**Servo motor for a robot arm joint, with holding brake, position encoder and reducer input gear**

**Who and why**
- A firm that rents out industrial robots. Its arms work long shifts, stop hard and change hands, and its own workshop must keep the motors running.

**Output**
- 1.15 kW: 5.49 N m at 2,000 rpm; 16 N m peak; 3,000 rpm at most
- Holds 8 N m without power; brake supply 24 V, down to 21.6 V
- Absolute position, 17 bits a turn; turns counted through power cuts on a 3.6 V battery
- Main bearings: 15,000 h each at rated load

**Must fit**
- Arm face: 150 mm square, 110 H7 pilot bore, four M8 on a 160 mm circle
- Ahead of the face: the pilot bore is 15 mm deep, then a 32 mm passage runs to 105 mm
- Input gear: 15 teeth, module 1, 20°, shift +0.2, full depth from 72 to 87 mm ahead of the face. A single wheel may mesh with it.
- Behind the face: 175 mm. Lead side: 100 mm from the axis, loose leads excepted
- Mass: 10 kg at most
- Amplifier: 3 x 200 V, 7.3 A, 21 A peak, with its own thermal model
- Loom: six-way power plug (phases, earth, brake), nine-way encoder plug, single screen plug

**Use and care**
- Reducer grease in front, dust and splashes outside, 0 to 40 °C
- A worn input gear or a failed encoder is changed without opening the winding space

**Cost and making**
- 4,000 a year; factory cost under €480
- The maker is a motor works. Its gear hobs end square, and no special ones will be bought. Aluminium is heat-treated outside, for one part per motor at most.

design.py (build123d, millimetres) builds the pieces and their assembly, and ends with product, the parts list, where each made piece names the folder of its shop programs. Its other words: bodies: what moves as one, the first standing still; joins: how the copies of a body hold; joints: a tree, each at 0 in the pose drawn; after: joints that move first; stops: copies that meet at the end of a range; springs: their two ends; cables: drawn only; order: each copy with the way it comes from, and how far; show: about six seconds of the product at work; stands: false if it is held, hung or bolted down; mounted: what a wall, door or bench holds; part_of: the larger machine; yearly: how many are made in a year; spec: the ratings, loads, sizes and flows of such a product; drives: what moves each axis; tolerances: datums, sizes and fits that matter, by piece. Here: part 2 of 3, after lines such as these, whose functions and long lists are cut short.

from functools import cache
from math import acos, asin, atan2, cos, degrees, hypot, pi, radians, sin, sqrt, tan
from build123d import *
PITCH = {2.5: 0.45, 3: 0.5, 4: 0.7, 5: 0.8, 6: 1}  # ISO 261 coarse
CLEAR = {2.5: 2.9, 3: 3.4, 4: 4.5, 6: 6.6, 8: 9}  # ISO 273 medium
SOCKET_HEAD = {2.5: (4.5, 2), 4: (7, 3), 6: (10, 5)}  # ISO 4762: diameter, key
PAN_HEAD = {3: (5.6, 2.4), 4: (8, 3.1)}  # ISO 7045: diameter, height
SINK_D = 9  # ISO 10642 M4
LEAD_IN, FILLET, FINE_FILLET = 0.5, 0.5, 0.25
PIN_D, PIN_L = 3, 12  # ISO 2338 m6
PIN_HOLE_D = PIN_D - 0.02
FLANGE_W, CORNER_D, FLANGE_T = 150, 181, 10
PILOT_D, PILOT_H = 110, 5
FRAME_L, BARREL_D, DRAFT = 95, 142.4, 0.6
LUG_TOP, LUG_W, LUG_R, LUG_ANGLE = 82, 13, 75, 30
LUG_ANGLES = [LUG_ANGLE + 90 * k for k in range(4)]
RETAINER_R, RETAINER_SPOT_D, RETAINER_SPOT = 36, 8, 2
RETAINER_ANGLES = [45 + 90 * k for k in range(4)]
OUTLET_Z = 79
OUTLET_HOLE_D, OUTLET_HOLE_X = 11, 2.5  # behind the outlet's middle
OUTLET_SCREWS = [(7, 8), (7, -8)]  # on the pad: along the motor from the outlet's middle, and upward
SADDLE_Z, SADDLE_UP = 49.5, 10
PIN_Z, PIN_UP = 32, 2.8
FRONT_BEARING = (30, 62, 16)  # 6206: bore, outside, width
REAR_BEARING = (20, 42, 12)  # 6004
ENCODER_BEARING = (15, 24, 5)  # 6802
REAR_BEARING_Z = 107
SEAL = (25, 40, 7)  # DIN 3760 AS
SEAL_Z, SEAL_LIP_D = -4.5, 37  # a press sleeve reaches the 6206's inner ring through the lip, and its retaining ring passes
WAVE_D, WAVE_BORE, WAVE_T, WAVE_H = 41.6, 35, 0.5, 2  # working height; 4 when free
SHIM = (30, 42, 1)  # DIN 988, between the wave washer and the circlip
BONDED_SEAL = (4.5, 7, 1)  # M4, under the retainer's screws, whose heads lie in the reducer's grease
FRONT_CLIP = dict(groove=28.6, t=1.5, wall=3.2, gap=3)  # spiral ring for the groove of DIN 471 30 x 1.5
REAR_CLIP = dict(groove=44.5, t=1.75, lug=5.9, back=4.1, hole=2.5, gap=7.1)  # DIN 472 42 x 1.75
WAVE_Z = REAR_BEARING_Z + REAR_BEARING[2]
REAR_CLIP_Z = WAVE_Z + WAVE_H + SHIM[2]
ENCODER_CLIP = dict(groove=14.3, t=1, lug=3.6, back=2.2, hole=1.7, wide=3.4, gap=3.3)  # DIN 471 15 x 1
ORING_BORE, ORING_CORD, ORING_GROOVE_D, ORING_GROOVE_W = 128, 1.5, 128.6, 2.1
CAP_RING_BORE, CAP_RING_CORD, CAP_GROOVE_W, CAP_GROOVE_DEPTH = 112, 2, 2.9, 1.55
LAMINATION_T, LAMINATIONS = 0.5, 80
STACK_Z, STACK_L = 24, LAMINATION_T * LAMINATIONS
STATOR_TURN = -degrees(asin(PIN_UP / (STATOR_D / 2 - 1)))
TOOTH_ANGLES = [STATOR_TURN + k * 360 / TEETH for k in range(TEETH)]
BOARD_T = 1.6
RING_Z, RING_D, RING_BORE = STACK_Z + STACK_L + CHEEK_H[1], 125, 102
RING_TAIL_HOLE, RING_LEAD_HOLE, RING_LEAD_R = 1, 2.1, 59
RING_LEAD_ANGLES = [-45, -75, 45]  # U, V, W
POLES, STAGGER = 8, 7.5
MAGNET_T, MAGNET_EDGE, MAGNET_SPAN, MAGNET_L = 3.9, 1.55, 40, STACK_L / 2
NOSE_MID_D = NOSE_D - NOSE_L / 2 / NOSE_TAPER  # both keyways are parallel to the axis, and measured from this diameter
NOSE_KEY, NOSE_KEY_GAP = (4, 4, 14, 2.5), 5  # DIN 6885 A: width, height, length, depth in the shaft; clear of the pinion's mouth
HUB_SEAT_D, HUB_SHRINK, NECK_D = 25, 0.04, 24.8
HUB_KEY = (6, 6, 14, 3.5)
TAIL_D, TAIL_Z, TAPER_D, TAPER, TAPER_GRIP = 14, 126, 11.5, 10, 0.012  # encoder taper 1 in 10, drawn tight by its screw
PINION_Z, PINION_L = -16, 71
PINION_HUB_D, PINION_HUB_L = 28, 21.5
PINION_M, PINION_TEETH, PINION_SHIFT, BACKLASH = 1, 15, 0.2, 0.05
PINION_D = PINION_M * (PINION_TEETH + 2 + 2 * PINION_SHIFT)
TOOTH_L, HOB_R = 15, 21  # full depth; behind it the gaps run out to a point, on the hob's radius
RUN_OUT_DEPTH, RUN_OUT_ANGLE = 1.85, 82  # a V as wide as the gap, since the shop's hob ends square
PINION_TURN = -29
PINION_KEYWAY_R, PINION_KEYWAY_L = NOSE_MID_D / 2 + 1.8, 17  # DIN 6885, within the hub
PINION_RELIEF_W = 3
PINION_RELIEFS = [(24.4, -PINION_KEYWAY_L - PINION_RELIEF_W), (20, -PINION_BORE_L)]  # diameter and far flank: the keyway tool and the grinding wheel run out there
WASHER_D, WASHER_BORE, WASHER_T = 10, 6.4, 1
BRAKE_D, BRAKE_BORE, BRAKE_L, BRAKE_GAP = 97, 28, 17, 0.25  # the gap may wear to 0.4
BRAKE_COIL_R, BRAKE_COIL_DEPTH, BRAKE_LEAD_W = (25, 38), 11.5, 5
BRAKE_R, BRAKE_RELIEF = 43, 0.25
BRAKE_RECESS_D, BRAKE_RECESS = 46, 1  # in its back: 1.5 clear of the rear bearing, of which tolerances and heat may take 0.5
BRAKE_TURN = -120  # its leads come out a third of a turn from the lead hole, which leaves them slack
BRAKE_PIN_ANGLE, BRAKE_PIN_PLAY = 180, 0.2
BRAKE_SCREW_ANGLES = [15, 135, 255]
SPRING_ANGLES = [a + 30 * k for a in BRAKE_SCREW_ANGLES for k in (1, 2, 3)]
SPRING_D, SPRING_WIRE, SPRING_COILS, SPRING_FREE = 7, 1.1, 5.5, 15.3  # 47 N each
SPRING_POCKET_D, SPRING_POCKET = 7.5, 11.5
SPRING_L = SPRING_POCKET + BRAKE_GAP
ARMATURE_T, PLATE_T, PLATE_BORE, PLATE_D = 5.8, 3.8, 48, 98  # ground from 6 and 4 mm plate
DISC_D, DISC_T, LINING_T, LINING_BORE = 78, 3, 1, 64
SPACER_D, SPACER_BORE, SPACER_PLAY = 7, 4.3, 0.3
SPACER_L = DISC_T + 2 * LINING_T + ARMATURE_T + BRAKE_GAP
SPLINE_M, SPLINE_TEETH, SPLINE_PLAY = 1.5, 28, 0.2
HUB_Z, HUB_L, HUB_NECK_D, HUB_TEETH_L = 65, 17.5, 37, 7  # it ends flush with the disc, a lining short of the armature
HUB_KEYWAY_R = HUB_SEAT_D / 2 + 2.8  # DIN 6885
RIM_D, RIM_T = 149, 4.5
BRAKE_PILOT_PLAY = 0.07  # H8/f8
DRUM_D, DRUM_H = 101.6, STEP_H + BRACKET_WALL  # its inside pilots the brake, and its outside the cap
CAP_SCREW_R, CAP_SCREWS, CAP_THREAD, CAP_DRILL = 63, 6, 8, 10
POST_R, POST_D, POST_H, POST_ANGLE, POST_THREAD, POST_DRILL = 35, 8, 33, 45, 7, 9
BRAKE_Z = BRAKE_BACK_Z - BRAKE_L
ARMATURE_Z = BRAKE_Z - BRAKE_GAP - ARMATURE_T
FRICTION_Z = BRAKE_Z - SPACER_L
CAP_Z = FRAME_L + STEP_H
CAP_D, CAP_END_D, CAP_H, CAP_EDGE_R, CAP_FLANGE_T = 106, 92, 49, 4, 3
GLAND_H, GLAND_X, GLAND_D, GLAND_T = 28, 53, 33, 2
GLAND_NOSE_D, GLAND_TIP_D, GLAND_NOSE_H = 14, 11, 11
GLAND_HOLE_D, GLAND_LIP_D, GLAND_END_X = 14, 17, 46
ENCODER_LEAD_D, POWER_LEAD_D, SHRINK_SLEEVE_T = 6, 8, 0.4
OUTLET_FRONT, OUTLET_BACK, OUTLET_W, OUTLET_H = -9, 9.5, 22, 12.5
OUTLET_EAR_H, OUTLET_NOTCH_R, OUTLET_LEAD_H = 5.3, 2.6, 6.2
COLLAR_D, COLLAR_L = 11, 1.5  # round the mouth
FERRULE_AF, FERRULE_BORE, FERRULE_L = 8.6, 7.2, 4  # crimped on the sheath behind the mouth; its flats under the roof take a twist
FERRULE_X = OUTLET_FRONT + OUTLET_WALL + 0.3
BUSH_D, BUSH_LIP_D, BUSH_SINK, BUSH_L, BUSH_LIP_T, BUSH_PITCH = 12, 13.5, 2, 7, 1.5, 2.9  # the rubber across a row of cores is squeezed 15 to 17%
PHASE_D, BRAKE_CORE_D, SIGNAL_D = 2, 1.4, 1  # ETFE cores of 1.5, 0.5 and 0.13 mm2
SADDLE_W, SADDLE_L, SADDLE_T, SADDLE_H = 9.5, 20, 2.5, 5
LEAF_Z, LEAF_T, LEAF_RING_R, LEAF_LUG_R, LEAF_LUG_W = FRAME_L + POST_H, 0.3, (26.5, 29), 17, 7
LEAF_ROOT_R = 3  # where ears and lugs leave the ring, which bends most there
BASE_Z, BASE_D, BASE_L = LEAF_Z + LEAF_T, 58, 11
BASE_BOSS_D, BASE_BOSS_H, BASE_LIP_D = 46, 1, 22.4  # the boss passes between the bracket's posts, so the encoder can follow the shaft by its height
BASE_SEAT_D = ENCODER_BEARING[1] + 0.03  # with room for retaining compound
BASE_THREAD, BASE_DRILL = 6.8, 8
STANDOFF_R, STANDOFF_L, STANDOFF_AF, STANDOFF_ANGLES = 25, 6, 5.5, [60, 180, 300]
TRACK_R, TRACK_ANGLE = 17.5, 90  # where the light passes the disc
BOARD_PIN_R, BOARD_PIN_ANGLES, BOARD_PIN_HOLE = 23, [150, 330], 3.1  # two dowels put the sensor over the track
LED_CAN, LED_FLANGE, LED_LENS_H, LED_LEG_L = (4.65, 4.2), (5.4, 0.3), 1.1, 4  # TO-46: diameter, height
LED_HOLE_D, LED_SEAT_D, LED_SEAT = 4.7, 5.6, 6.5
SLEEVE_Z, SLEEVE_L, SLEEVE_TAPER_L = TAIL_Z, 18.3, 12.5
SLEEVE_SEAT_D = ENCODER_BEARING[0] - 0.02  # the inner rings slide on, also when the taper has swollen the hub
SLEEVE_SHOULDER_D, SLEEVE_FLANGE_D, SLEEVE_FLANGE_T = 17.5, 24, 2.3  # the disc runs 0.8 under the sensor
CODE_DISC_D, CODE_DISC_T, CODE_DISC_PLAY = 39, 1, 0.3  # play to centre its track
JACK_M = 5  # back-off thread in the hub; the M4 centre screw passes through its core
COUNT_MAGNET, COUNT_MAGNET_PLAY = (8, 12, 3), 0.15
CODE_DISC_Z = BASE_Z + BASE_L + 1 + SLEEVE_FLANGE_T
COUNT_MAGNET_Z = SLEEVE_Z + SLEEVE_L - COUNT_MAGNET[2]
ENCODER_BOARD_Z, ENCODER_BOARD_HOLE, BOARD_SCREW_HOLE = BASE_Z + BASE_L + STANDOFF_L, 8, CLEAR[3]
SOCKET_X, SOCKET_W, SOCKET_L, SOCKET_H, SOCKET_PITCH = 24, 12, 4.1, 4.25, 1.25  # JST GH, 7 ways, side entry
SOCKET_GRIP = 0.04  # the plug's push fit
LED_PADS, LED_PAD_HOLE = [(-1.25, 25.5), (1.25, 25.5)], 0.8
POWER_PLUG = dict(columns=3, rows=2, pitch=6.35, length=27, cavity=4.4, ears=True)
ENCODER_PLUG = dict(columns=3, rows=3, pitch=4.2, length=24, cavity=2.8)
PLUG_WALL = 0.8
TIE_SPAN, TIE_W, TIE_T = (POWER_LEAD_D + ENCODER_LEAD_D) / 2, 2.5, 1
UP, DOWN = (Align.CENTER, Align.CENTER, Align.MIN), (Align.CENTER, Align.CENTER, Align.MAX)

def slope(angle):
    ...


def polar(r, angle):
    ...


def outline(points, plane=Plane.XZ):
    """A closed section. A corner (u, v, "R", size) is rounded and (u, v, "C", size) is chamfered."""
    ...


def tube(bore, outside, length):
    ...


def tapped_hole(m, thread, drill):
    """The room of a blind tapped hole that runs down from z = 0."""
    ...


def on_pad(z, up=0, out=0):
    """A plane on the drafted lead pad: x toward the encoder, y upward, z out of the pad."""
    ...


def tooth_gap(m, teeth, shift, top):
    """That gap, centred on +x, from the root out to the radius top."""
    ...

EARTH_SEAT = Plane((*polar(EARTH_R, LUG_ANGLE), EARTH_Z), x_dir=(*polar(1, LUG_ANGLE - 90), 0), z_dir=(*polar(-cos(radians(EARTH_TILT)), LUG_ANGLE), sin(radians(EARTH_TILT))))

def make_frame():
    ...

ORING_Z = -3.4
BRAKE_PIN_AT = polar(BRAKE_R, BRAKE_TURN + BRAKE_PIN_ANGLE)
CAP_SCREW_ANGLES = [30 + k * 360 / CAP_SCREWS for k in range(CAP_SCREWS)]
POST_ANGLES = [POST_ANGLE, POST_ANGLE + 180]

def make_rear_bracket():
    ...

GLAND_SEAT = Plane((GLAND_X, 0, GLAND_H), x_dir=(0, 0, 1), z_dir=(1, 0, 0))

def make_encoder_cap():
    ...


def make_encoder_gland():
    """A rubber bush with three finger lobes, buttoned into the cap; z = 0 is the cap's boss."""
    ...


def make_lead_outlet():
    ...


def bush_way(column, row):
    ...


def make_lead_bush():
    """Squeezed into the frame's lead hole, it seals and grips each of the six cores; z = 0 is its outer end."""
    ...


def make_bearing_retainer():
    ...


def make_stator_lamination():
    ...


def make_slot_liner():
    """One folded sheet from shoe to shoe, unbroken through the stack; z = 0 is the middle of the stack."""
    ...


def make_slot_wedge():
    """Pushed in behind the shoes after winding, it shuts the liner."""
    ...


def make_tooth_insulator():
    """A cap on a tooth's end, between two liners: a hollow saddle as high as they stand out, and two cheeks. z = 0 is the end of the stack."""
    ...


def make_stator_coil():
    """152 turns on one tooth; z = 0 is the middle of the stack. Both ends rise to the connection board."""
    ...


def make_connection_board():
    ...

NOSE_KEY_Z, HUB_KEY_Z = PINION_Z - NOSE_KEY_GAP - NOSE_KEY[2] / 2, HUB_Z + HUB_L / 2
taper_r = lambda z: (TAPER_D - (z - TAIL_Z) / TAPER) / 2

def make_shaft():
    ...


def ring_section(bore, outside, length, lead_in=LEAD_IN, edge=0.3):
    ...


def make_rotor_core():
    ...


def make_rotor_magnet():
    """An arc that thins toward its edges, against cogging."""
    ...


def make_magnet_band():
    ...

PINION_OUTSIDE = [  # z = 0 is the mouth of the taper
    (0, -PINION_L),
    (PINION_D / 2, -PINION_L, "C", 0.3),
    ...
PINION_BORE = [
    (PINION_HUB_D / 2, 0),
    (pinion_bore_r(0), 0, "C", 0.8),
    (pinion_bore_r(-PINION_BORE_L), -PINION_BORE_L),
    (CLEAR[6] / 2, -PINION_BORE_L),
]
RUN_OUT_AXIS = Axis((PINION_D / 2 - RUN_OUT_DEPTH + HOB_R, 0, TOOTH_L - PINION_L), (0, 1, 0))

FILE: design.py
def make_pinion():
    teeth_end, tip, half = Plane.XY.offset(TOOTH_L - PINION_L), PINION_D / 2 - RUN_OUT_DEPTH, RUN_OUT_DEPTH * slope(RUN_OUT_ANGLE / 2)
    with BuildPart() as gap:
        extrude(teeth_end * tooth_gap(PINION_M, PINION_TEETH, PINION_SHIFT, PINION_D / 2 + 0.2), amount=-TOOTH_L - 1, dir=(0, 0, 1))
        revolve(outline([(tip, 0), (PINION_D / 2, -half), (PINION_D / 2, half)], teeth_end), RUN_OUT_AXIS, 30)
    with BuildPart() as pinion:
        revolve(outline(PINION_OUTSIDE), Axis.Z)
        revolve(outline([*PINION_BORE, (CLEAR[6] / 2, -PINION_L), (0, -PINION_L), (0, 1), (PINION_HUB_D / 2, 1)]), Axis.Z, mode=Mode.SUBTRACT)
        for d, z in PINION_RELIEFS:
            revolve(outline([(0, z), (d / 2, z, "R", FILLET), (d / 2, z + PINION_RELIEF_W, "R", FILLET), (0, z + PINION_RELIEF_W)]), Axis.Z, mode=Mode.SUBTRACT)
        Box(PINION_KEYWAY_R, NOSE_KEY[0], PINION_KEYWAY_L + FILLET, align=(Align.MIN, Align.CENTER, Align.MAX), mode=Mode.SUBTRACT)
        with PolarLocations(0, PINION_TEETH, 180 / PINION_TEETH):
            add(gap.part, mode=Mode.SUBTRACT)
    return pinion.part


# ================================================================ brake
BRAKE_SECTION = [  # z = 0 is the pole face
    (BRAKE_BORE / 2, 0, "C", 0.3),
    (BRAKE_D / 2 - BRAKE_RELIEF, 0, "C", LEAD_IN),
    (BRAKE_D / 2 - BRAKE_RELIEF, BRAKE_L / 2),
    ((BRAKE_D - BRAKE_PILOT_PLAY) / 2, BRAKE_L / 2 + 1),
    ((BRAKE_D - BRAKE_PILOT_PLAY) / 2, BRAKE_L, "C", 0.8),  # pilot in the rear bracket
    (BRAKE_RECESS_D / 2, BRAKE_L),
    (BRAKE_RECESS_D / 2 - BRAKE_RECESS, BRAKE_L - BRAKE_RECESS),
    (BRAKE_BORE / 2, BRAKE_L - BRAKE_RECESS, "C", 0.3),
]


def make_brake_body():
    with BuildPart() as body:
        revolve(outline(BRAKE_SECTION), Axis.Z)
        add(tube(2 * BRAKE_COIL_R[0], 2 * BRAKE_COIL_R[1], BRAKE_COIL_DEPTH), mode=Mode.SUBTRACT)
        with Locations((BRAKE_R, 0)):
            Box(BRAKE_D / 2 - BRAKE_COIL_R[1] + 4, BRAKE_LEAD_W, BRAKE_LEAD_W, align=UP, mode=Mode.SUBTRACT)  # way out for the coil's leads
        with Locations(*[polar(BRAKE_R, a) for a in SPRING_ANGLES]):
            Cylinder(SPRING_POCKET_D / 2, SPRING_POCKET, align=UP, mode=Mode.SUBTRACT)
        with Locations(*[polar(BRAKE_R, a) for a in BRAKE_SCREW_ANGLES]):
            Hole(4 / 2)  # M4, for a screw from each side
        with Locations(polar(BRAKE_R, BRAKE_PIN_ANGLE)):
            Hole((PIN_D + BRAKE_PIN_PLAY) / 2)
    return body.part


def make_brake_coil():
    return tube(2 * BRAKE_COIL_R[0] + 0.2, 2 * BRAKE_COIL_R[1] - 0.2, BRAKE_COIL_DEPTH - 0.5)


def make_brake_spring():
    return tube(SPRING_D - 2 * SPRING_WIRE, SPRING_D, SPRING_L)


def make_brake_armature():
    with BuildPart() as armature:
        with BuildSketch():
            Circle(BRAKE_D / 2)
            Circle(BRAKE_BORE / 2, mode=Mode.SUBTRACT)
            with PolarLocations(BRAKE_R + SPACER_D / 2, 3, BRAKE_SCREW_ANGLES[0]):  # it slides on the spacers, which take its torque
                SlotCenterToCenter(SPACER_D, SPACER_D + SPACER_PLAY, mode=Mode.SUBTRACT)
        extrude(amount=ARMATURE_T)
    return armature.part


def make_brake_plate():
    with BuildPart() as plate:
        add(tube(PLATE_BORE, PLATE_D, PLATE_T))
        with Locations(Plane((0, 0, 0), x_dir=(1, 0, 0), z_dir=(0, 0, -1))), Locations(*[polar(BRAKE_R, -a) for a in BRAKE_SCREW_ANGLES]):
            CounterSinkHole(CLEAR[4] / 2, SINK_D / 2, counter_sink_angle=90)
    return plate.part


def make_brake_spacer():
    with BuildPart() as spacer:
        revolve(outline(ring_section(SPACER_BORE, SPACER_D, SPACER_L, 0.1)), Axis.Z)
    return spacer.part


def spline_points():
    """The inner teeth of the brake disc, with straight flanks that clear the hub's involutes."""
    pitch_r, step = SPLINE_M * SPLINE_TEETH / 2, 360 / SPLINE_TEETH
    half = lambda r: degrees((pi * SPLINE_M / 4 + SPLINE_PLAY / 2 - (r - pitch_r) * slope(17)) / r)
    inner, outer = pitch_r - 0.7 * SPLINE_M, pitch_r + 1.25 * SPLINE_M
    return [polar(r, k * step + side * half(r)) for k in range(SPLINE_TEETH) for r, side in ((inner, -1), (outer, -1), (outer, 1), (inner, 1))]


def make_brake_disc():
    with BuildPart() as disc:
        with BuildSketch():
            Circle(DISC_D / 2)
            Polygon(*spline_points(), align=None, mode=Mode.SUBTRACT)
        extrude(amount=DISC_T)
    return disc.part


def make_brake_lining():
    return tube(LINING_BORE, DISC_D, LINING_T)


SPLINE_R = SPLINE_M * (SPLINE_TEETH + 2) / 2
HUB_OUTSIDE = [
    (HUB_SEAT_D / 2, 0, "C", 0.8),
    (HUB_NECK_D / 2, 0, "C", 0.3),
    (HUB_NECK_D / 2, HUB_L - HUB_TEETH_L, "R", 0.8),
    (SPLINE_R, HUB_L - HUB_TEETH_L, "C", 0.3),
    (SPLINE_R, HUB_L, "C", 0.8),
    (HUB_SEAT_D / 2, HUB_L, "C", 0.3),
]


def make_brake_hub():
    with BuildPart() as hub:
        revolve(outline(HUB_OUTSIDE), Axis.Z)
        with BuildSketch(Plane.XY.offset(HUB_L - HUB_TEETH_L)):
            with PolarLocations(0, SPLINE_TEETH, 180 / SPLINE_TEETH):
                add(tooth_gap(SPLINE_M, SPLINE_TEETH, 0, SPLINE_R + 0.3))
        extrude(amount=HUB_TEETH_L, mode=Mode.SUBTRACT)
        Box(HUB_KEYWAY_R, HUB_KEY[0], HUB_L, align=(Align.MIN, Align.CENTER, Align.MIN), mode=Mode.SUBTRACT)
    return hub.part


# ================================================================ encoder
LEAF_LUG_ANGLES = [a + 90 for a in POST_ANGLES]
BASE_SECTION = [
    (BASE_SEAT_D / 2, 0, "C", 0.3),
    (BASE_BOSS_D / 2, 0),
    (BASE_BOSS_D / 2, BASE_BOSS_H, "R", FILLET),
    (BASE_D / 2, BASE_BOSS_H, "C", 0.3),
    (BASE_D / 2, BASE_L, "C", 0.3),
    (BASE_SEAT_D / 2, BASE_L, "C", 0.3),
    (BASE_SEAT_D / 2, BASE_L - ENCODER_BEARING[2]),  # a 6802 on each side of the lip, which parts their outer rings for the preload
    (BASE_LIP_D / 2, BASE_L - ENCODER_BEARING[2]),
    (BASE_LIP_D / 2, ENCODER_BEARING[2]),
    (BASE_SEAT_D / 2, ENCODER_BEARING[2]),
]


def make_encoder_base():
    with BuildPart() as base:
        revolve(outline(BASE_SECTION), Axis.Z)
        with Locations(*[(*polar(STANDOFF_R, a), BASE_L) for a in STANDOFF_ANGLES]):
            add(tapped_hole(3, BASE_THREAD, BASE_DRILL), mode=Mode.SUBTRACT)
        with Locations(*[Plane((*polar(LEAF_LUG_R, a), 0), z_dir=(0, 0, -1)) for a in LEAF_LUG_ANGLES]):
            add(tapped_hole(3, BASE_THREAD, BASE_DRILL), mode=Mode.SUBTRACT)
        with Locations(polar(TRACK_R, TRACK_ANGLE)):
            Hole(LED_HOLE_D / 2)
            Cylinder(LED_SEAT_D / 2, LED_SEAT, align=UP, mode=Mode.SUBTRACT)
        with Locations(*[polar(BOARD_PIN_R, a) for a in BOARD_PIN_ANGLES]):
            Hole(PIN_HOLE_D / 2)  # ISO 2338 3 m6
    return base.part


SLEEVE_SHOULDER = BASE_Z + BASE_L - SLEEVE_Z
SLEEVE_CLIP = SLEEVE_SHOULDER - BASE_L - ENCODER_CLIP["t"]
SLEEVE_OUTSIDE = [
    (0, 0),
    (SLEEVE_SEAT_D / 2, 0, "C", 0.3),
    (SLEEVE_SEAT_D / 2, SLEEVE_SHOULDER, "R", FINE_FILLET),  # seat of two 6802
    (SLEEVE_SHOULDER_D / 2, SLEEVE_SHOULDER),
    (SLEEVE_SHOULDER_D / 2, SLEEVE_SHOULDER + 1, "R", FINE_FILLET),
    (SLEEVE_FLANGE_D / 2, SLEEVE_SHOULDER + 1),
    (SLEEVE_FLANGE_D / 2, CODE_DISC_Z - SLEEVE_Z),
    (ENCODER_BEARING[0] / 2, CODE_DISC_Z - SLEEVE_Z, "R", FINE_FILLET),
    (ENCODER_BEARING[0] / 2, SLEEVE_L, "C", 0.3),
    (0, SLEEVE_L),
]
SLEEVE_BORE = [
    (ENCODER_BEARING[0] / 2, 0),
    (taper_r(SLEEVE_Z) - TAPER_GRIP / 2, 0, "C", 0.3),
    (taper_r(SLEEVE_Z + SLEEVE_TAPER_L) - TAPER_GRIP / 2, SLEEVE_TAPER_L, "R", FINE_FILLET),
    (JACK_M / 2, SLEEVE_TAPER_L),
]


def make_encoder_hub():
    with BuildPart() as hub:
        revolve(outline(SLEEVE_OUTSIDE), Axis.Z)
        revolve(outline([*SLEEVE_BORE, (JACK_M / 2, SLEEVE_L), (0, SLEEVE_L), (0, -1), (ENCODER_BEARING[0] / 2, -1)]), Axis.Z, mode=Mode.SUBTRACT)
        with Locations((0, 0, SLEEVE_CLIP - 0.1)):
            add(tube(ENCODER_CLIP["groove"], SLEEVE_FLANGE_D, ENCODER_CLIP["t"] + 0.1), mode=Mode.SUBTRACT)  # DIN 471 15 x 1
        with Locations((0, 0, SLEEVE_L)):
            Cylinder((COUNT_MAGNET[1] + COUNT_MAGNET_PLAY) / 2, COUNT_MAGNET[2], align=DOWN, mode=Mode.SUBTRACT)
    return hub.part


def make_encoder_spring_plate():
    """A gimbal leaf: stiff in twist, soft along and across the shaft. Ears on x go to the bracket, lugs on y to the encoder."""
    with BuildPart() as plate:
        with BuildSketch() as blank:
            Circle(LEAF_RING_R[1])
            SlotCenterToCenter(2 * POST_R, LEAF_LUG_W)
            Circle(LEAF_RING_R[0], mode=Mode.SUBTRACT)
            with PolarLocations(LEAF_LUG_R, 2, 90):
                Circle(LEAF_LUG_W / 2)
                Rectangle(LEAF_RING_R[0] - LEAF_LUG_R, LEAF_LUG_W, align=(Align.MIN, Align.CENTER))
            flanks = blank.edges().filter_by(GeomType.LINE)
            fillet([v for v in flanks.vertices() if any(abs(hypot(v.X, v.Y) - r) < 0.01 for r in LEAF_RING_R)], LEAF_ROOT_R)
            with Locations((POST_R, 0), (-POST_R, 0), (0, LEAF_LUG_R), (0, -LEAF_LUG_R)):
                Circle(CLEAR[3] / 2, mode=Mode.SUBTRACT)
        extrude(amount=LEAF_T)
    return plate.part


def make_encoder_board():
    with BuildPart() as board:
        add(tube(ENCODER_BOARD_HOLE, BASE_D, BOARD_T))
        with Locations(*[polar(STANDOFF_R, a) for a in STANDOFF_ANGLES]):
            Hole(BOARD_SCREW_HOLE / 2)
        with Locations(*[polar(BOARD_PIN_R, a) for a in BOARD_PIN_ANGLES]):
            Hole(BOARD_PIN_HOLE / 2)
        with Locations(*LED_PADS):
            Hole(LED_PAD_HOLE / 2)
    return board.part


def make_code_disc():
    with BuildPart() as disc:
        revolve(outline(ring_section(ENCODER_BEARING[0] + CODE_DISC_PLAY, CODE_DISC_D, CODE_DISC_T, 0.2, 0.1)), Axis.Z)
    return disc.part


def make_count_magnet():
    with BuildPart() as magnet:
        add(tube(*COUNT_MAGNET))
        fillet(magnet.edges().filter_by(GeomType.CIRCLE), 0.2)
    return magnet.part


def make_encoder_led():
    """A can whose lens makes parallel light; z = 0 is the top of its flange."""
    (can_d, can_h), (flange_d, flange_t) = LED_CAN, LED_FLANGE
    with BuildPart() as led:
        revolve(outline([(0, -flange_t), (flange_d / 2, -flange_t), (flange_d / 2, 0), (can_d / 2, 0), (can_d / 2, can_h, "R", 0.2), (0, can_h)]), Axis.Z)
        with Locations((0, 0, can_h + LED_LENS_H)):
            Sphere(can_d / 2 - 0.1, align=DOWN)
        with Locations(*[(x, 0, -flange_t) for x, _ in LED_PADS]):
            Cylinder(0.225, LED_LEG_L, align=DOWN)
    return led.part


def make_standoff():
    with BuildPart() as standoff:
        with BuildSketch():
            RegularPolygon(STANDOFF_AF / 2, 6, major_radius=False, rotation=30)
        extrude(amount=STANDOFF_L)
        with Locations((0, 0, STANDOFF_L)):
            Cylinder(1.5, 4.5, align=DOWN, mode=Mode.SUBTRACT)
        revolve(outline([(0, 0), (1.2, 0), (1.2, -0.75), (1.5, -0.75), (1.5, -6, "C", 0.3), (0, -6)]), Axis.Z)
    return standoff.part


def make_encoder_socket():
    with BuildPart() as socket:
        Box(SOCKET_L, SOCKET_W, SOCKET_H, align=UP)
        with Locations((0.6, 0, 0.6)):
            Box(SOCKET_L, SOCKET_W - 2, 2.9, align=UP, mode=Mode.SUBTRACT)
    return socket.part


def make_board_plug():
    with BuildPart() as plug:
        with Locations((0.6 - SOCKET_L / 2, 0, 0.6)):
            Box(5.7, SOCKET_W - 2 + SOCKET_GRIP, 2.9, align=(Align.MIN, Align.CENTER, Align.MIN))
        with Locations((SOCKET_L / 2 + 0.1, 0, 3.5)):
            Box(2.1, 4, 1.2, align=(Align.MIN, Align.CENTER, Align.MIN))  # latch and key
    return plug.part


# ================================================================ standard parts
def ball_track(bore, outside, width, play=0):
    """The room that the balls run through; its groove in the inner ring holds the two rings together."""
    return Pos(0, 0, width / 2) * Torus((bore + outside) / 4, 0.145 * (outside - bore) + play, mode=Mode.PRIVATE)


def inner_ring(bore, outside, width):
    with BuildPart() as ring:
        revolve(outline(ring_section(bore, bore + 0.32 * (outside - bore), width, 0.06 * width, 0.05)), Axis.Z)
        add(ball_track(bore, outside, width, 0.05), mode=Mode.SUBTRACT)
    return ring.part


def outer_ring(bore, outside, width):
    """With its balls and sunken shields."""
    inner, rim, sunk = (bore + 0.32 * (outside - bore)) / 2 + 0.05, (outside - 0.26 * (outside - bore)) / 2, 0.04 * width
    with BuildPart() as ring:
        revolve(outline([(inner, sunk), (rim, sunk), (rim, 0), (outside / 2, 0, "C", 0.04 * width), (outside / 2, width, "C", 0.04 * width),
                         (rim, width), (rim, width - sunk), (inner, width - sunk)]), Axis.Z)
        add(ball_track(bore, outside, width))
    return ring.part


def make_front_bearing_inner():
    return inner_ring(*FRONT_BEARING)


def make_front_bearing_outer():
    return outer_ring(*FRONT_BEARING)


def make_rear_bearing_inner():
    return inner_ring(*REAR_BEARING)


def make_rear_bearing_outer():
    return outer_ring(*REAR_BEARING)


def make_encoder_bearing_inner():
    return inner_ring(*ENCODER_BEARING)


def make_encoder_bearing_outer():
    return outer_ring(*ENCODER_BEARING)


def make_shaft_seal():
    r, h, w = SEAL[0] / 2, (SEAL[1] - SEAL[0]) / 2, SEAL[2]
    ring = [(0.93, 0), (1, 0.1), (1, 0.9), (0.93, 1), (0.76, 1), (0.72, 0.95), (0.72, 0.28)]
    lips = [(0.3, 0.28), (0.25, 0.42), (0.3, 0.56), (0.41, 0.62), (0.41, 0.88), (0.3, 0.95), (0.23, 0.95), (0, 0.72), (0.205, 0.28), (0.21, 0.18), (0, 0.1), (0, 0.04), (0.22, 0)]
    with BuildPart() as seal:
        revolve(outline([*((r + a * h, b * w) for a, b in ring), *((r + a * w, b * w) for a, b in lips)]), Axis.Z)
    return seal.part


def make_wave_washer():
    wave = (WAVE_H - WAVE_T) / 2
    edges = [Edge.make_spline([(*polar(d / 2, a), wave + wave * cos(radians(3 * a))) for a in range(0, 360, 10)], periodic=True) for d in (WAVE_BORE, WAVE_D)]
    with BuildPart() as washer:
        extrude(Face.make_surface_from_curves(*edges), amount=WAVE_T, dir=(0, 0, 1))
    return washer.part


def make_bearing_shim():
    return tube(*SHIM)


def make_o_ring():
    with BuildPart() as ring:
        Torus((ORING_GROOVE_D + ORING_CORD) / 2 - 0.15, ORING_CORD / 2)
    return ring.part


def make_cap_o_ring():
    with BuildPart() as ring:
        Torus((CAP_RING_BORE + CAP_RING_CORD) / 2, CAP_RING_CORD / 2)
    return ring.part


def make_retainer_screw_seal():
    return tube(*BONDED_SEAL)


def circlip(groove, t, lug, back, hole, wide, gap):
    inner, across = groove / 2, (gap + wide) / 2
    with BuildPart() as ring:
        with BuildSketch():
            with Locations((0, 0.2 * back)):
                Circle(inner + 0.8 * back)
            with Locations((-across, -0.6 * inner), (across, -0.6 * inner)):
                Rectangle(wide, inner + lug, align=(Align.CENTER, Align.MAX))
            Circle(inner + lug, mode=Mode.INTERSECT)
            Circle(inner, mode=Mode.SUBTRACT)
            Rectangle(gap, inner + 2 * lug, align=(Align.CENTER, Align.MAX), mode=Mode.SUBTRACT)
            down = sqrt((inner + lug - hole) ** 2 - across**2)
            with Locations((-across, -down), (across, -down)):
                Circle(hole / 2, mode=Mode.SUBTRACT)
        extrude(amount=t)
    return ring.part


def make_front_circlip():  # its two turns are drawn as one
    with BuildPart() as ring:
        add(tube(FRONT_CLIP["groove"], FRONT_CLIP["groove"] + 2 * FRONT_CLIP["wall"], FRONT_CLIP["t"]))
        Box(FRONT_CLIP["gap"], FRONT_CLIP["groove"], FRONT_CLIP["t"], align=(Align.CENTER, Align.MAX, Align.MIN), mode=Mode.SUBTRACT)
    return ring.part


def bore_circlip(groove, t, lug, back, hole, gap):
    outer, across = groove / 2, gap / 2 + hole
    with BuildPart() as ring:
        with BuildSketch():
            Circle(outer)
            with Locations((0, -0.2 * back)):
                Circle(outer - 0.8 * back, mode=Mode.SUBTRACT)
            with Locations((0, lug - outer + 0.5)):
                Rectangle(gap + 4 * hole, lug, align=(Align.CENTER, Align.MAX))
            Circle(outer, mode=Mode.INTERSECT)
            Rectangle(gap, groove, align=(Align.CENTER, Align.MAX), mode=Mode.SUBTRACT)
            with Locations((-across, lug - outer - hole + 0.5), (across, lug - outer - hole + 0.5)):
                Circle(hole / 2, mode=Mode.SUBTRACT)
        extrude(amount=t)
    return ring.part


def make_rear_circlip():
    return bore_circlip(**REAR_CLIP)


def make_encoder_circlip():
    return circlip(**ENCODER_CLIP)


def parallel_key(width, height, length, depth):
    with BuildPart() as key:
        with BuildSketch():
            SlotOverall(length, width)
        extrude(amount=height)
        chamfer(key.edges().filter_by(Plane.XY), 0.3)
    return key.part


def make_pinion_key():
    return parallel_key(*NOSE_KEY)


def make_hub_key():
    return parallel_key(*HUB_KEY)


def make_pinion_washer():
    return tube(WASHER_BORE, WASHER_D, WASHER_T)


def make_dowel_pin():
    with BuildPart() as pin:
        Cylinder(PIN_D / 2, PIN_L, align=UP)
        chamfer(pin.edges().filter_by(GeomType.CIRCLE), 0.3)
    return pin.part


def make_stator_pin():
    return make_dowel_pin()


def shank(m, length):
    return [(m / 2, -length, "C", 0.6 * PITCH[m]), (0, -length)]


def socket_screw(m, length):
    head, key = SOCKET_HEAD[m]
    with BuildPart() as screw:
        revolve(outline([(0, m), (head / 2, m, "C", m / 10), (head / 2, 0), (m / 2, 0), *shank(m, length)]), Axis.Z)
        with BuildSketch(Plane.XY.offset(m)):
            RegularPolygon(key / 2, 6, major_radius=False)
        extrude(amount=-0.55 * m, mode=Mode.SUBTRACT)
    return screw.part


def pan_screw(m, length):
    head, high = PAN_HEAD[m]
    with BuildPart() as screw:
        revolve(outline([(0, high), (head / 2, high, "R", 0.55 * high), (head / 2, 0), (m / 2, 0), *shank(m, length)]), Axis.Z)
        recess = outline([(-0.55 * m, high), (0.55 * m, high), (0.15 * m, 0.3 * high), (-0.15 * m, 0.3 * high)])
        for turn in (0, 90):
            extrude(Rot(0, 0, turn) * recess, amount=0.11 * m, both=True, mode=Mode.SUBTRACT)
    return screw.part


def make_pinion_screw():
    return socket_screw(6, 45)


def make_bracket_screw():
    return socket_screw(6, 16)


def make_retainer_screw():
    return socket_screw(4, 25)


def make_brake_body_screw():
    return socket_screw(4, 12)


def make_encoder_centre_screw():
    return socket_screw(4, 12)


def make_outlet_screw():
    return socket_screw(2.5, 10)


def make_cap_screw():
    return pan_screw(4, 10)


def make_saddle_screw():
    return pan_screw(4, 8)


def make_earth_screw():
    return pan_screw(4, 8)


def make_encoder_screw():
    return pan_screw(3, 5)


def make_brake_plate_screw():
    with BuildPart() as screw:
        revolve(outline([(0, 0), (4.48, 0), (2, -2.48), *shank(4, 20)]), Axis.Z)
        with BuildSketch():
            RegularPolygon(1.25, 6, major_radius=False)
        extrude(amount=-1.8, mode=Mode.SUBTRACT)
    return screw.part


TERMINAL_T, TERMINAL_BEND_X, TERMINAL_REACH, TERMINAL_BARREL = 0.75, 4.5, 9.3, 3.3
TERMINAL_X = TERMINAL_BEND_X + TERMINAL_BARREL / 2
LOCK_WASHER = (4.1, 7.6, 0.9)  # DIN 127 B, drawn flat


def make_earth_washer():
    return tube(*LOCK_WASHER)


def make_earth_terminal():
    """Its barrel is bent up beside the screw's head."""
    tongue_w, barrel_l = 2.8, 4.8
    with BuildPart() as terminal:
        with BuildSketch():
            Circle(4)
            Rectangle(TERMINAL_BEND_X, tongue_w, align=(Align.MIN, Align.CENTER))
            Circle(2.15, mode=Mode.SUBTRACT)
        extrude(amount=TERMINAL_T)
        with Locations((TERMINAL_BEND_X, 0)):
            Box(TERMINAL_T, tongue_w, TERMINAL_REACH - barrel_l + 0.5, align=(Align.MIN, Align.CENTER, Align.MIN))
        with Locations((TERMINAL_X, 0, TERMINAL_REACH - barrel_l)):
            add(tube(TERMINAL_BARREL - 2 * TERMINAL_T, TERMINAL_BARREL, barrel_l))
    return terminal.part


def make_lead_ferrule():
    with BuildPart() as ferrule:
        with BuildSketch(Plane.YZ):
            RegularPolygon(FERRULE_AF / 2, 6, major_radius=False)
            Circle(FERRULE_BORE / 2, mode=Mode.SUBTRACT)
        extrude(amount=FERRULE_L)
    return ferrule.part


def make_tie_saddle():
    with BuildPart() as saddle:
        with BuildSketch():
            with Locations((0, (SADDLE_W - SADDLE_L) / 2)):
                SlotOverall(SADDLE_L, SADDLE_W, rotation=90)
            Circle(CLEAR[4] / 2, mode=Mode.SUBTRACT)
        extrude(amount=SADDLE_T)
        with BuildSketch():
            with Locations((0, -SADDLE_L / 2)):
                RectangleRounded(SADDLE_W, SADDLE_L / 2 + 0.5, 1.5)
        extrude(amount=SADDLE_H)
        with Locations((0, -SADDLE_L / 2, 1.2)):
            Box(SADDLE_W, 5, 2.2, align=UP, mode=Mode.SUBTRACT)  # the tie's tunnel
            with GridLocations(SADDLE_W, 0, 2, 1):
                Box(4.5, 5, SADDLE_H, align=UP, mode=Mode.SUBTRACT)
    return saddle.part

def make_cable_tie():
    """Drawn tight round the power lead, at the origin, and the encoder lead beside it."""
    big, small = POWER_LEAD_D / 2, ENCODER_LEAD_D / 2
    lean = degrees(acos((small - big) / TIE_SPAN))
    with BuildPart() as tie:
        with BuildSketch():
            for more, mode in ((TIE_T, Mode.ADD), (0, Mode.SUBTRACT)):
                (x, y), (u, v) = polar(big + more, lean), polar(small + more, lean)
                with BuildLine():
                    ThreePointArc((x, y), (big + more, 0), (x, -y))
                    Line((x, -y), (u - TIE_SPAN, -v))
                    ThreePointArc((u - TIE_SPAN, -v), (-TIE_SPAN - small - more, 0), (u - TIE_SPAN, v))
                    Line((u - TIE_SPAN, v), (x, y))
                make_face(mode=mode)
        extrude(amount=TIE_W / 2, both=True)
        with Locations((big + 2.3, 0)):
            Box(3.6, 5, 4.7)
    return tie.part


def plug_ways(columns, rows, pitch, **_):
    return [((c - (columns - 1) / 2) * pitch, PLUG_WALL + (r + 0.5) * pitch) for r in range(rows) for c in range(columns)]


def plug(columns, rows, pitch, length, cavity, ears=False):
    """A keyed, latching nylon housing that lies on z = 0; the wires enter at x = 0."""
    width, height = columns * pitch + 2 * PLUG_WALL, rows * pitch + 2 * PLUG_WALL
    ways = plug_ways(columns, rows, pitch)
    with BuildPart() as housing:
        Box(0.6 * length, width, height, align=(Align.MIN, Align.CENTER, Align.MIN))
        fillet(housing.edges().filter_by(Axis.X), PLUG_WALL)
        with BuildSketch(Plane.YZ):
            with Locations(*ways):
                Circle(pitch / 2 - 0.3)
            with Locations(ways[0]):
                Rectangle(pitch - 0.6, pitch - 0.6)  # the square silo keys it
        extrude(amount=length)
        extrude(outline([(0, height), (0, height + 2), (0.8 * length, height + 2), (0.8 * length, height + 0.2), (0.7 * length, height + 1), (2, height + 1), (2, height)]), amount=0.28 * width, both=True)
        for side in (-1, 1) if ears else ():  # barbs that hold it in a panel
            barb = [(0, 0), (0, 3), (1.5, 3), (2.5, 1.5), (0.3 * length, 1.5), (0.4 * length, 0)]
            extrude(outline([(x, side * (width / 2 + y)) for x, y in barb], Plane.XY.offset(height / 2)), amount=pitch / 2, both=True)
        for x, deep in ((0, 4), (length, -8)):
            with BuildSketch(Plane.YZ.offset(x)):
                with Locations(*ways):
                    Circle(cavity / 2)
            extrude(amount=deep, mode=Mode.SUBTRACT)
    return housing.part


def make_power_plug():
    return plug(**POWER_PLUG)


def make_encoder_plug():
    return plug(**ENCODER_PLUG)


def make_screen_plug():
    with BuildPart() as sleeve:
        revolve(outline([(0, 0), (2, 0), (2, 12), (2.6, 13), (2.6, 22), (3, 23), (3, 37, "R", 0.5), (2.2, 37), (2.2, 28), (0, 28)]), Axis.Z)
    return sleeve.part


# ================================================================ assembly
AXIS_H = FLANGE_W / 2
MOTOR = Location(Plane((0, 0, AXIS_H), x_dir=(0, -1, 0), z_dir=(1, 0, 0)))
FLIP = Rot(180, 0, 0)


def at(z, r=0, angle=0):
    return MOTOR * Rot(0, 0, angle) * Pos(r, 0, z)


def at_pad(z, up=0, out=0):
    return MOTOR * on_pad(z, up, out).location


def in_keyway(key, d, z, angle=0):
    return at(z, d / 2 - key[3], angle) * Rot(0, 90, 0)


EARTH_TERMINAL = MOTOR * EARTH_SEAT.location
BOARD_TOP_Z = ENCODER_BOARD_Z + BOARD_T
POWER_PLUG_AT = Location((14.5, -101, 0), (0, 0, -90))
ENCODER_PLUG_AT = Location((-31, -113, 0), (0, 0, 208))
SCREEN_PLUG_AT = Location((-63, -105, 3), (0, -90, 0))
TIE_AT = Location(Plane((-48, 50, 11), x_dir=(-0.8, 0, 0.6), z_dir=(0, 1, 0)))

if __name__ == "__main__":
    lamination, insulator, coil, magnet = make_stator_lamination(), make_tooth_insulator(), make_stator_coil(), make_rotor_magnet()
    spring, spacer, lining, standoff = make_brake_spring(), make_brake_spacer(), make_brake_lining(), make_standoff()
    liner, wedge, dowel = make_slot_liner(), make_slot_wedge(), make_dowel_pin()
    small_inner, small_outer = make_encoder_bearing_inner(), make_encoder_bearing_outer()
    bracket_screw, retainer_screw, cap_screw, outlet_screw = make_bracket_screw(), make_retainer_screw(), make_cap_screw(), make_outlet_screw()
    plate_screw, body_screw, encoder_screw, screw_seal = make_brake_plate_screw(), make_brake_body_screw(), make_encoder_screw(), make_retainer_screw_seal()
    small_bearings = [BASE_Z, BASE_Z + BASE_L - ENCODER_BEARING[2]]
    assembly = Compound(children=[
        at(0) * make_frame(),  # Frame-1
        at(FRAME_L) * make_rear_bracket(),  # Rear bracket-1
        at(FRAME_L + ORING_Z) * make_o_ring(),  # O-ring-1
        *[at(FRAME_L + RIM_T, LUG_R, a) * bracket_screw for a in LUG_ANGLES],  # Bracket screw
        *[at(STACK_Z + k * LAMINATION_T, 0, STATOR_TURN) * lamination for k in range(LAMINATIONS)],  # Stator lamination
        *[at(STACK_Z + STACK_L / 2, 0, a) * liner for a in TOOTH_ANGLES],  # Slot liner
        *[at(STACK_Z, 0, a) * FLIP * insulator for a in TOOTH_ANGLES],  # Tooth insulator
        *[at(STACK_Z + STACK_L, 0, a) * insulator for a in TOOTH_ANGLES],  # Tooth insulator
        *[at(STACK_Z + STACK_L / 2, 0, a) * coil for a in TOOTH_ANGLES],  # Stator coil
        *[at(STACK_Z + STACK_L / 2, 0, a) * wedge for a in TOOTH_ANGLES],  # Slot wedge
        at(RING_Z, 0, STATOR_TURN) * make_connection_board(),  # Connection board-1
        at_pad(PIN_Z, PIN_UP, -PIN_L) * make_stator_pin(),  # Stator pin-1
        at(0, 0, PINION_TURN) * make_shaft(),  # Shaft-1
        at(STACK_Z) * make_rotor_core(),  # Rotor core-1
        *[at(STACK_Z + row * MAGNET_L, 0, k * 360 / POLES + row * STAGGER) * magnet for row in (0, 1) for k in range(POLES)],  # Rotor magnet
        at(STACK_Z) * make_magnet_band(),  # Magnet band-1
        at(0) * make_front_bearing_inner(),  # Front bearing inner-1
        at(0) * make_front_bearing_outer(),  # Front bearing outer-1
        at(-FRONT_CLIP["t"]) * make_front_circlip(),  # Front circlip-1
        at(FRONT_BEARING[2]) * make_bearing_retainer(),  # Bearing retainer-1
        *[at(RETAINER_SPOT - PILOT_H, RETAINER_R, a) * FLIP * screw_seal for a in RETAINER_ANGLES],  # Retainer screw seal
        *[at(RETAINER_SPOT - PILOT_H - BONDED_SEAL[2], RETAINER_R, a) * FLIP * retainer_screw for a in RETAINER_ANGLES],  # Retainer screw
        at(SEAL_Z) * FLIP * make_shaft_seal(),  # Shaft seal-1
        in_keyway(NOSE_KEY, NOSE_MID_D, NOSE_KEY_Z, PINION_TURN) * make_pinion_key(),  # Pinion key-1
        at(PINION_Z, 0, PINION_TURN) * make_pinion(),  # Pinion-1
        at(PINION_Z - PINION_L - WASHER_T) * make_pinion_washer(),  # Pinion washer-1
        at(PINION_Z - PINION_L - WASHER_T) * FLIP * make_pinion_screw(),  # Pinion screw-1
        in_keyway(HUB_KEY, HUB_SEAT_D, HUB_KEY_Z, PINION_TURN) * make_hub_key(),  # Hub key-1
        at(HUB_Z, 0, PINION_TURN) * make_brake_hub(),  # Brake hub-1
        at(FRICTION_Z + LINING_T, 0, PINION_TURN) * make_brake_disc(),  # Brake disc-1
        *[at(z) * lining for z in (FRICTION_Z, ARMATURE_Z - LINING_T)],  # Brake lining
        at(BRAKE_Z, 0, BRAKE_TURN) * make_brake_body(),  # Brake body-1
        at(BRAKE_Z + 0.5) * make_brake_coil(),  # Brake coil-1
        *[at(BRAKE_Z - BRAKE_GAP, BRAKE_R, a) * spring for a in SPRING_ANGLES],  # Brake spring
        at(ARMATURE_Z) * make_brake_armature(),  # Brake armature-1
        *[at(FRICTION_Z, BRAKE_R, a) * spacer for a in BRAKE_SCREW_ANGLES],  # Brake spacer
        at(FRICTION_Z - PLATE_T) * make_brake_plate(),  # Brake plate-1
        *[at(FRICTION_Z - PLATE_T, BRAKE_R, a) * FLIP * plate_screw for a in BRAKE_SCREW_ANGLES],  # Brake plate screw
        at(FRAME_L + DRUM_H - PIN_L) * Pos(*BRAKE_PIN_AT) * dowel,  # Dowel pin-1
        *[at(FRAME_L + DRUM_H, BRAKE_R, a) * body_screw for a in BRAKE_SCREW_ANGLES],  # Brake body screw
        at(REAR_BEARING_Z) * make_rear_bearing_inner(),  # Rear bearing inner-1
        at(REAR_BEARING_Z) * make_rear_bearing_outer(),  # Rear bearing outer-1
        at(WAVE_Z) * make_wave_washer(),  # Wave washer-1
        at(WAVE_Z + WAVE_H) * make_bearing_shim(),  # Bearing shim-1
        at(REAR_CLIP_Z) * make_rear_circlip(),  # Rear circlip-1
        EARTH_TERMINAL * make_earth_terminal(),  # Earth terminal-1
        EARTH_TERMINAL * Pos(0, 0, TERMINAL_T) * make_earth_washer(),  # Earth washer-1
        EARTH_TERMINAL * Pos(0, 0, TERMINAL_T + LOCK_WASHER[2]) * make_earth_screw(),  # Earth screw-1
        at(LEAF_Z, 0, POST_ANGLE) * make_encoder_spring_plate(),  # Encoder spring plate-1
        at(BASE_Z) * make_encoder_base(),  # Encoder base-1
        *[at(z) * small_inner for z in small_bearings],  # Encoder bearing inner
        *[at(z) * small_outer for z in small_bearings],  # Encoder bearing outer
        at(SLEEVE_Z) * make_encoder_hub(),  # Encoder hub-1
        at(SLEEVE_Z + SLEEVE_CLIP) * make_encoder_circlip(),  # Encoder circlip-1
        at(CODE_DISC_Z) * make_code_disc(),  # Code disc-1
        at(COUNT_MAGNET_Z) * make_count_magnet(),  # Turn count magnet-1
        at(COUNT_MAGNET_Z) * make_encoder_centre_screw(),  # Encoder centre screw-1
        at(BASE_Z + LED_SEAT, TRACK_R, TRACK_ANGLE) * Rot(0, 0, 90) * make_encoder_led(),  # Encoder LED-1
        *[at(BASE_Z + BASE_L, STANDOFF_R, a) * standoff for a in STANDOFF_ANGLES],  # Standoff
        at(BOARD_TOP_Z + LEAD_IN - PIN_L, BOARD_PIN_R, BOARD_PIN_ANGLES[0]) * dowel,  # Dowel pin-2
        at(BOARD_TOP_Z + LEAD_IN - PIN_L, BOARD_PIN_R, BOARD_PIN_ANGLES[1]) * dowel,  # Dowel pin-3
        at(ENCODER_BOARD_Z) * make_encoder_board(),  # Encoder board-1
        at(BOARD_TOP_Z, SOCKET_X) * make_encoder_socket(),  # Encoder socket-1
        at(BOARD_TOP_Z, SOCKET_X) * make_board_plug(),  # Board plug-1
        *[at(LEAF_Z, LEAF_LUG_R, a) * FLIP * encoder_screw for a in LEAF_LUG_ANGLES],  # Encoder screw
        *[at(BASE_Z, POST_R, a) * encoder_screw for a in POST_ANGLES],  # Encoder screw
        *[at(BOARD_TOP_Z, STANDOFF_R, a) * encoder_screw for a in STANDOFF_ANGLES],  # Encoder screw
        at(CAP_Z - CAP_GROOVE_DEPTH / 2) * make_cap_o_ring(),  # Cap O-ring-1
        at(CAP_Z) * make_encoder_cap(),  # Encoder cap-1
        at(CAP_Z) * GLAND_SEAT.location * make_encoder_gland(),  # Encoder gland-1
        *[at(CAP_Z + CAP_FLANGE_T, CAP_SCREW_R, a) * cap_screw for a in CAP_SCREW_ANGLES],  # Cap screw
        at_pad(OUTLET_Z, 0, -BUSH_SINK) * Pos(OUTLET_HOLE_X, 0) * make_lead_bush(),  # Lead bush-1
        at_pad(OUTLET_Z, 0, OUTLET_LEAD_H) * Pos(FERRULE_X, 0) * make_lead_ferrule(),  # Lead ferrule-1
        at_pad(OUTLET_Z) * make_lead_outlet(),  # Lead outlet-1
        *[at_pad(OUTLET_Z, 0, OUTLET_EAR_H) * Pos(x, y) * outlet_screw for x, y in OUTLET_SCREWS],  # Outlet screw
        at_pad(SADDLE_Z, SADDLE_UP) * make_tie_saddle(),  # Tie saddle-1
        at_pad(SADDLE_Z, SADDLE_UP, SADDLE_T) * make_saddle_screw(),  # Saddle screw-1
        POWER_PLUG_AT * make_power_plug(),  # Power plug-1
        ENCODER_PLUG_AT * make_encoder_plug(),  # Encoder plug-1
        SCREEN_PLUG_AT * make_screen_plug(),  # Screen plug-1
        TIE_AT * make_cable_tie(),  # Cable tie-1
    ])


# ================================================================ leads
def spot(place, x=0, y=0, z=0):
    return (place * Pos(x, y, z)).position


def inside(*points):
    return [spot(MOTOR, *p) for p in points]


def wire(d, finish, corners):
    """A core that runs straight from corner to corner, with bends of a little over three diameters."""
    corners = [Vector(c) for c in corners]
    ways = [(b - a).normalized() for a, b in zip(corners, corners[1:])]
    through = [(corners[0], ways[0])]
    for corner, before, after in zip(corners[1:], ways, ways[1:]):
        back = 3.15 * d * slope(before.get_angle(after) / 2)
        through += [(corner - before * back, before), (corner + after * back, after)]
    through.append((corners[-1], ways[-1]))
    return {"d": d, "finish": finish, "through": [["stator", list(p), list(way)] for p, way in through]}


def lead(d, points, start, end):
    """A sheathed lead that lies in a smooth curve through the points."""
    points = [Vector(p) for p in points]
    ways = [Vector(start), *((b - a).normalized() + (c - b).normalized() for a, b, c in zip(points, points[1:], points[2:])), Vector(end)]
    return {"d": d, "finish": "black rubber", "through": [["stator", list(p), list(way.normalized())] for p, way in zip(points, ways)]}


def sleeved(cable, spans):
    """The lead, with a heat-shrink sleeve over its last spans, where the cores leave the sheath."""
    through = cable["through"]
    return [{**cable, "through": through[:-spans]}, {"d": cable["d"] + 2 * SHRINK_SLEEVE_T, "finish": "#2c2c2e plastic", "through": through[-spans - 1:]}]


def through_bush(column, row, depth):
    """A core of the power lead, from within the sheath at the outlet's mouth, through the bush, to this depth under the pad."""
    pad, high = at_pad(OUTLET_Z) * Pos(OUTLET_HOLE_X, 0), OUTLET_LEAD_H + 1.1 * row
    return [spot(pad, OUTLET_FRONT - COLLAR_L - OUTLET_HOLE_X, -2.1 * column, high), *(spot(pad, *bush_way(column, row), z) for z in (high, -depth))]


def round_the_brake(r, z):
    """A core of the brake rises at the radius r and lies slack round the brake, so that the bracket can be held 50 off its seat."""
    return inside((r, 0, z), *((*polar(56.5, BRAKE_TURN * k / 5), z) for k in range(1, 6)), (*polar(BRAKE_COIL_R[1], BRAKE_TURN), z))


def service_loop(way):
    """A core of the encoder lead, from the gland round a hairpin, which lets the cap lift off, to its way of the board plug."""
    side, layer, low, high = way - 3, (-1) ** way * 0.9, CAP_Z + GLAND_H, BOARD_TOP_Z + 2
    r, far = 39 + 0.6 * side, -70 + 1.5 * layer
    return inside((GLAND_END_X, -0.6 * side, low + layer), (r, -0.6 * side, low + layer), *((*polar(r, a), low + layer) for a in (-35, far)), *((*polar(r, a), high - layer) for a in (far, -35)),
                  (37.5 + 1.45 * side, side * SOCKET_PITCH, high), (SOCKET_X + 4.2, side * SOCKET_PITCH, high))


def down_to_ring(phase, z):
    x, y = polar(RING_LEAD_R, RING_LEAD_ANGLES[phase] + STATOR_TURN)
    return inside((x, y, z), (x, y, RING_Z + BOARD_T))


POWER_END, POWER_END_WAY = Vector(32, -79, 17), Vector(-0.75, -0.5, -0.4).normalized()
ENCODER_END, ENCODER_END_WAY = Vector(-3, -102, 21), Vector(-1, -0.05, -0.1).normalized()
POWER_LEAD = lead(POWER_LEAD_D, [
    *(spot(at_pad(OUTLET_Z, 0, OUTLET_LEAD_H), x) for x in (FERRULE_X + FERRULE_L, OUTLET_FRONT)), (63, -80.7, 74.3), (44, -82, 66), (20, -82, 42), (8, -79, 23), (-7, -72, 11), (-23, -56, 5), (-37, -31, 5),
    (-45, 3, 9), *(spot(TIE_AT, z=z) for z in (-12, 0, 6)), (-41, 82, 6), (-10, 102, 4), (50, 94, 4), (104, 58, 4), (123, 10, 4), (122, -22, 4), (108, -47, 8), (89, -67, 21), (66, -76, 33), (50, -79, 29), POWER_END],
    (-1, 0, 0), POWER_END_WAY)
ENCODER_LEAD = lead(ENCODER_LEAD_D, [
    spot(at(CAP_Z + GLAND_H, GLAND_END_X)), spot(at(CAP_Z + GLAND_H, GLAND_X + GLAND_NOSE_H - 1)), (129, -76.5, 75), (115, -83, 74), (81, -89, 65), (46, -91, 52), (20, -91, 38), (2, -85, 34), (-17, -68, 27), (-36, -48, 18),
    (-48, -22, 13), (-51, 10, 4), *(spot(TIE_AT, -TIE_SPAN, z=z) for z in (-12, 0, 6)), (-34, 87, 3), (-6, 112, 3), (55, 105, 3), (115, 64, 3), (136, 10, 3), (134, -24, 3), (117, -43, 3), (92, -60, 3), (61, -80, 9), (33, -95, 18), (12, -101, 22), ENCODER_END],
    (0, -1, 0), ENCODER_END_WAY)
CORE_COLOURS = ["red", "white", "blue", "green", "yellow", "black"]  # U, V, W, earth, brake + and -
SIGNAL_COLOURS = ["red", "black", "orange", "grey", "light blue", "dark grey"]  # 5 V, 0 V, battery + and -, data + and -
SOCKET_COLOURS = ["dark grey", "light blue", "green", "grey", "orange", "black", "red"]  # ways 1 to 7; green is the screen
LED_LEG_Z = BASE_Z + LED_SEAT - LED_FLANGE[1] - LED_LEG_L

# Supplies, all from the robot's controller, which fuses them, and whose stop button opens the phase and brake contactors:
#   amplifier, 3 x 200 V, 7.3 A rated and 21 A peak: power plug, cores U, V, W, connection board, coils in star
#   protective earth: power plug, green core, ring terminal on bare metal in the frame
#   brake output with its surge suppressor, 24 V, 0.8 A: power plug, yellow and black cores, brake coil
#   encoder supply, 5 V, 0.15 A, battery, 3.6 V, and RS-485 data: encoder plug, encoder lead, board plug; the board feeds the LED
# Each core runs unbroken from its plug to its terminal; within the two leads only the sheath is drawn
CABLES = [
    *sleeved(POWER_LEAD, 1),
    *sleeved(ENCODER_LEAD, 2),
    wire(PHASE_D, "red plastic", [*through_bush(-1, -1, 17), *down_to_ring(0, 82.5)]),
    wire(PHASE_D, "white plastic", [*through_bush(-1, 1, 17), *inside((*polar(58, -35), 86.5)), *down_to_ring(1, 85)]),
    wire(PHASE_D, "blue plastic", [*through_bush(1, -1, 17), *down_to_ring(2, 82.5)]),
    wire(PHASE_D, "green plastic", [*through_bush(1, 1, 17), *(spot(EARTH_TERMINAL, TERMINAL_X, 0, z) for z in (TERMINAL_REACH + 7, TERMINAL_REACH))]),
    wire(BRAKE_CORE_D, "yellow plastic", [*through_bush(0, -1, 19.5), *round_the_brake(54.5, BRAKE_Z + 1.5)]),
    wire(BRAKE_CORE_D, "black plastic", [*through_bush(0, 1, 15.5), *round_the_brake(58.5, BRAKE_Z + 3.5)]),
    *(wire(SIGNAL_D, f"{colour} plastic", service_loop(way)) for way, colour in enumerate(SOCKET_COLOURS)),
    *(wire(SIGNAL_D, f"{colour} plastic", inside((x, TRACK_R, LED_LEG_Z), (x, TRACK_R, LEAF_Z - 1.7), (x, y + 7, LEAF_Z - 1.7), (x, y + 7, BOARD_TOP_Z + 4), (x, y, BOARD_TOP_Z + 4), (x, y, BOARD_TOP_Z)))
      for (x, y), colour in zip(LED_PADS, ("white", "red"))),
    *(wire(PHASE_D if k < 4 else BRAKE_CORE_D, f"{colour} plastic", [
        (start := POWER_END + Vector(1.2 * (k % 3 - 1), -1.6 * (k % 3 - 1), 2.2 * (k // 3 - 0.5))), start + POWER_END_WAY * 4, spot(POWER_PLUG_AT, -5, *way), spot(POWER_PLUG_AT, 4, *way)])
      for k, (colour, way) in enumerate(zip(CORE_COLOURS, plug_ways(**POWER_PLUG)))),
    *(wire(SIGNAL_D, f"{colour} plastic", [
        (start := ENCODER_END + Vector(0, 1.2 * (1 - k % 3), 1.2 * (k // 3 - 1))), start + ENCODER_END_WAY * 7, spot(ENCODER_PLUG_AT, -4, *way), spot(ENCODER_PLUG_AT, 4, *way)])
      for k, (colour, way) in enumerate(zip(SIGNAL_COLOURS, plug_ways(**ENCODER_PLUG)[3:]))),
    wire(BRAKE_CORE_D, "black plastic", [ENCODER_END + Vector(0, 0.8, 1.4), (-17, -100, 21), (-30, -98, 6), (-50, -101, 6), spot(SCREEN_PLUG_AT, z=-4), spot(SCREEN_PLUG_AT)]),  # the screen
]

# ================================================================ product
FRONT, REAR, SIDE = [-1, 0, 0], [1, 0, 0], list(spot(at_pad(0, 0, 1)) - spot(at_pad(0)))
EARTH_WAY = list(spot(EARTH_TERMINAL, z=1) - spot(EARTH_TERMINAL))
KEY_WAY = list(spot(at(0, 1, PINION_TURN)) - spot(at(0)))
CENTRE = [0, 0, AXIS_H]


def copies(name, last, first=1):
    return [f"{name}-{k}" for k in range(first, last + 1)]


def made(folder, material, finish, **more):
    return {"folder": folder, "material": material, "finish": finish, **more}


def bought(name, material=None, finish=None, grams=None, **more):
    return {key: value for key, value in dict(bought=name, material=material, finish=finish, grams=grams, **more).items() if value is not None}


def put(names, way=None, travel=None, **more):
    return {"put": [names] if isinstance(names, str) else names, **({"from": way, "travel": travel} if way else {}), **more}


def fit(d, z, size, angle=90, **more):
    return {"at": [*polar(d / 2, angle), z], "size": size, **more}


def face(d, z, place):
    return {"at": [0, d / 2, z], "place": place}


def held(datums, *features):
    return {"general": "ISO 2768-mK", **({"datums": datums} if datums else {}), "features": list(features)}


PAINT = "#1e1e20 paint"
product = {
    "name": "Robot joint servo motor 1.15 kW with brake and absolute encoder",
    "yearly": 4000,
    "part_of": "industrial robot arm",
    "stands": False,
    "mounted": ["Frame-1"],
    "pieces": {
        "Frame": made("frame", "aluminium A356", PAINT),  # heat treated to T6
        "Rear bracket": made("rear_bracket", "aluminium A380", PAINT),
        "Encoder cap": made("encoder_cap", "aluminium A380", PAINT),
        "Encoder gland": made("encoder_gland", "rubber NBR", "black rubber"),
        "Lead outlet": made("lead_outlet", "PBT-GF30 V0", "black plastic"),
        "Lead bush": made("lead_bush", "rubber NBR", "black rubber"),
        "Bearing retainer": made("bearing_retainer", "mild steel S235", "zinc steel"),
        "Stator lamination": made("stator_lamination", "electrical steel M400-50A", "steel"),
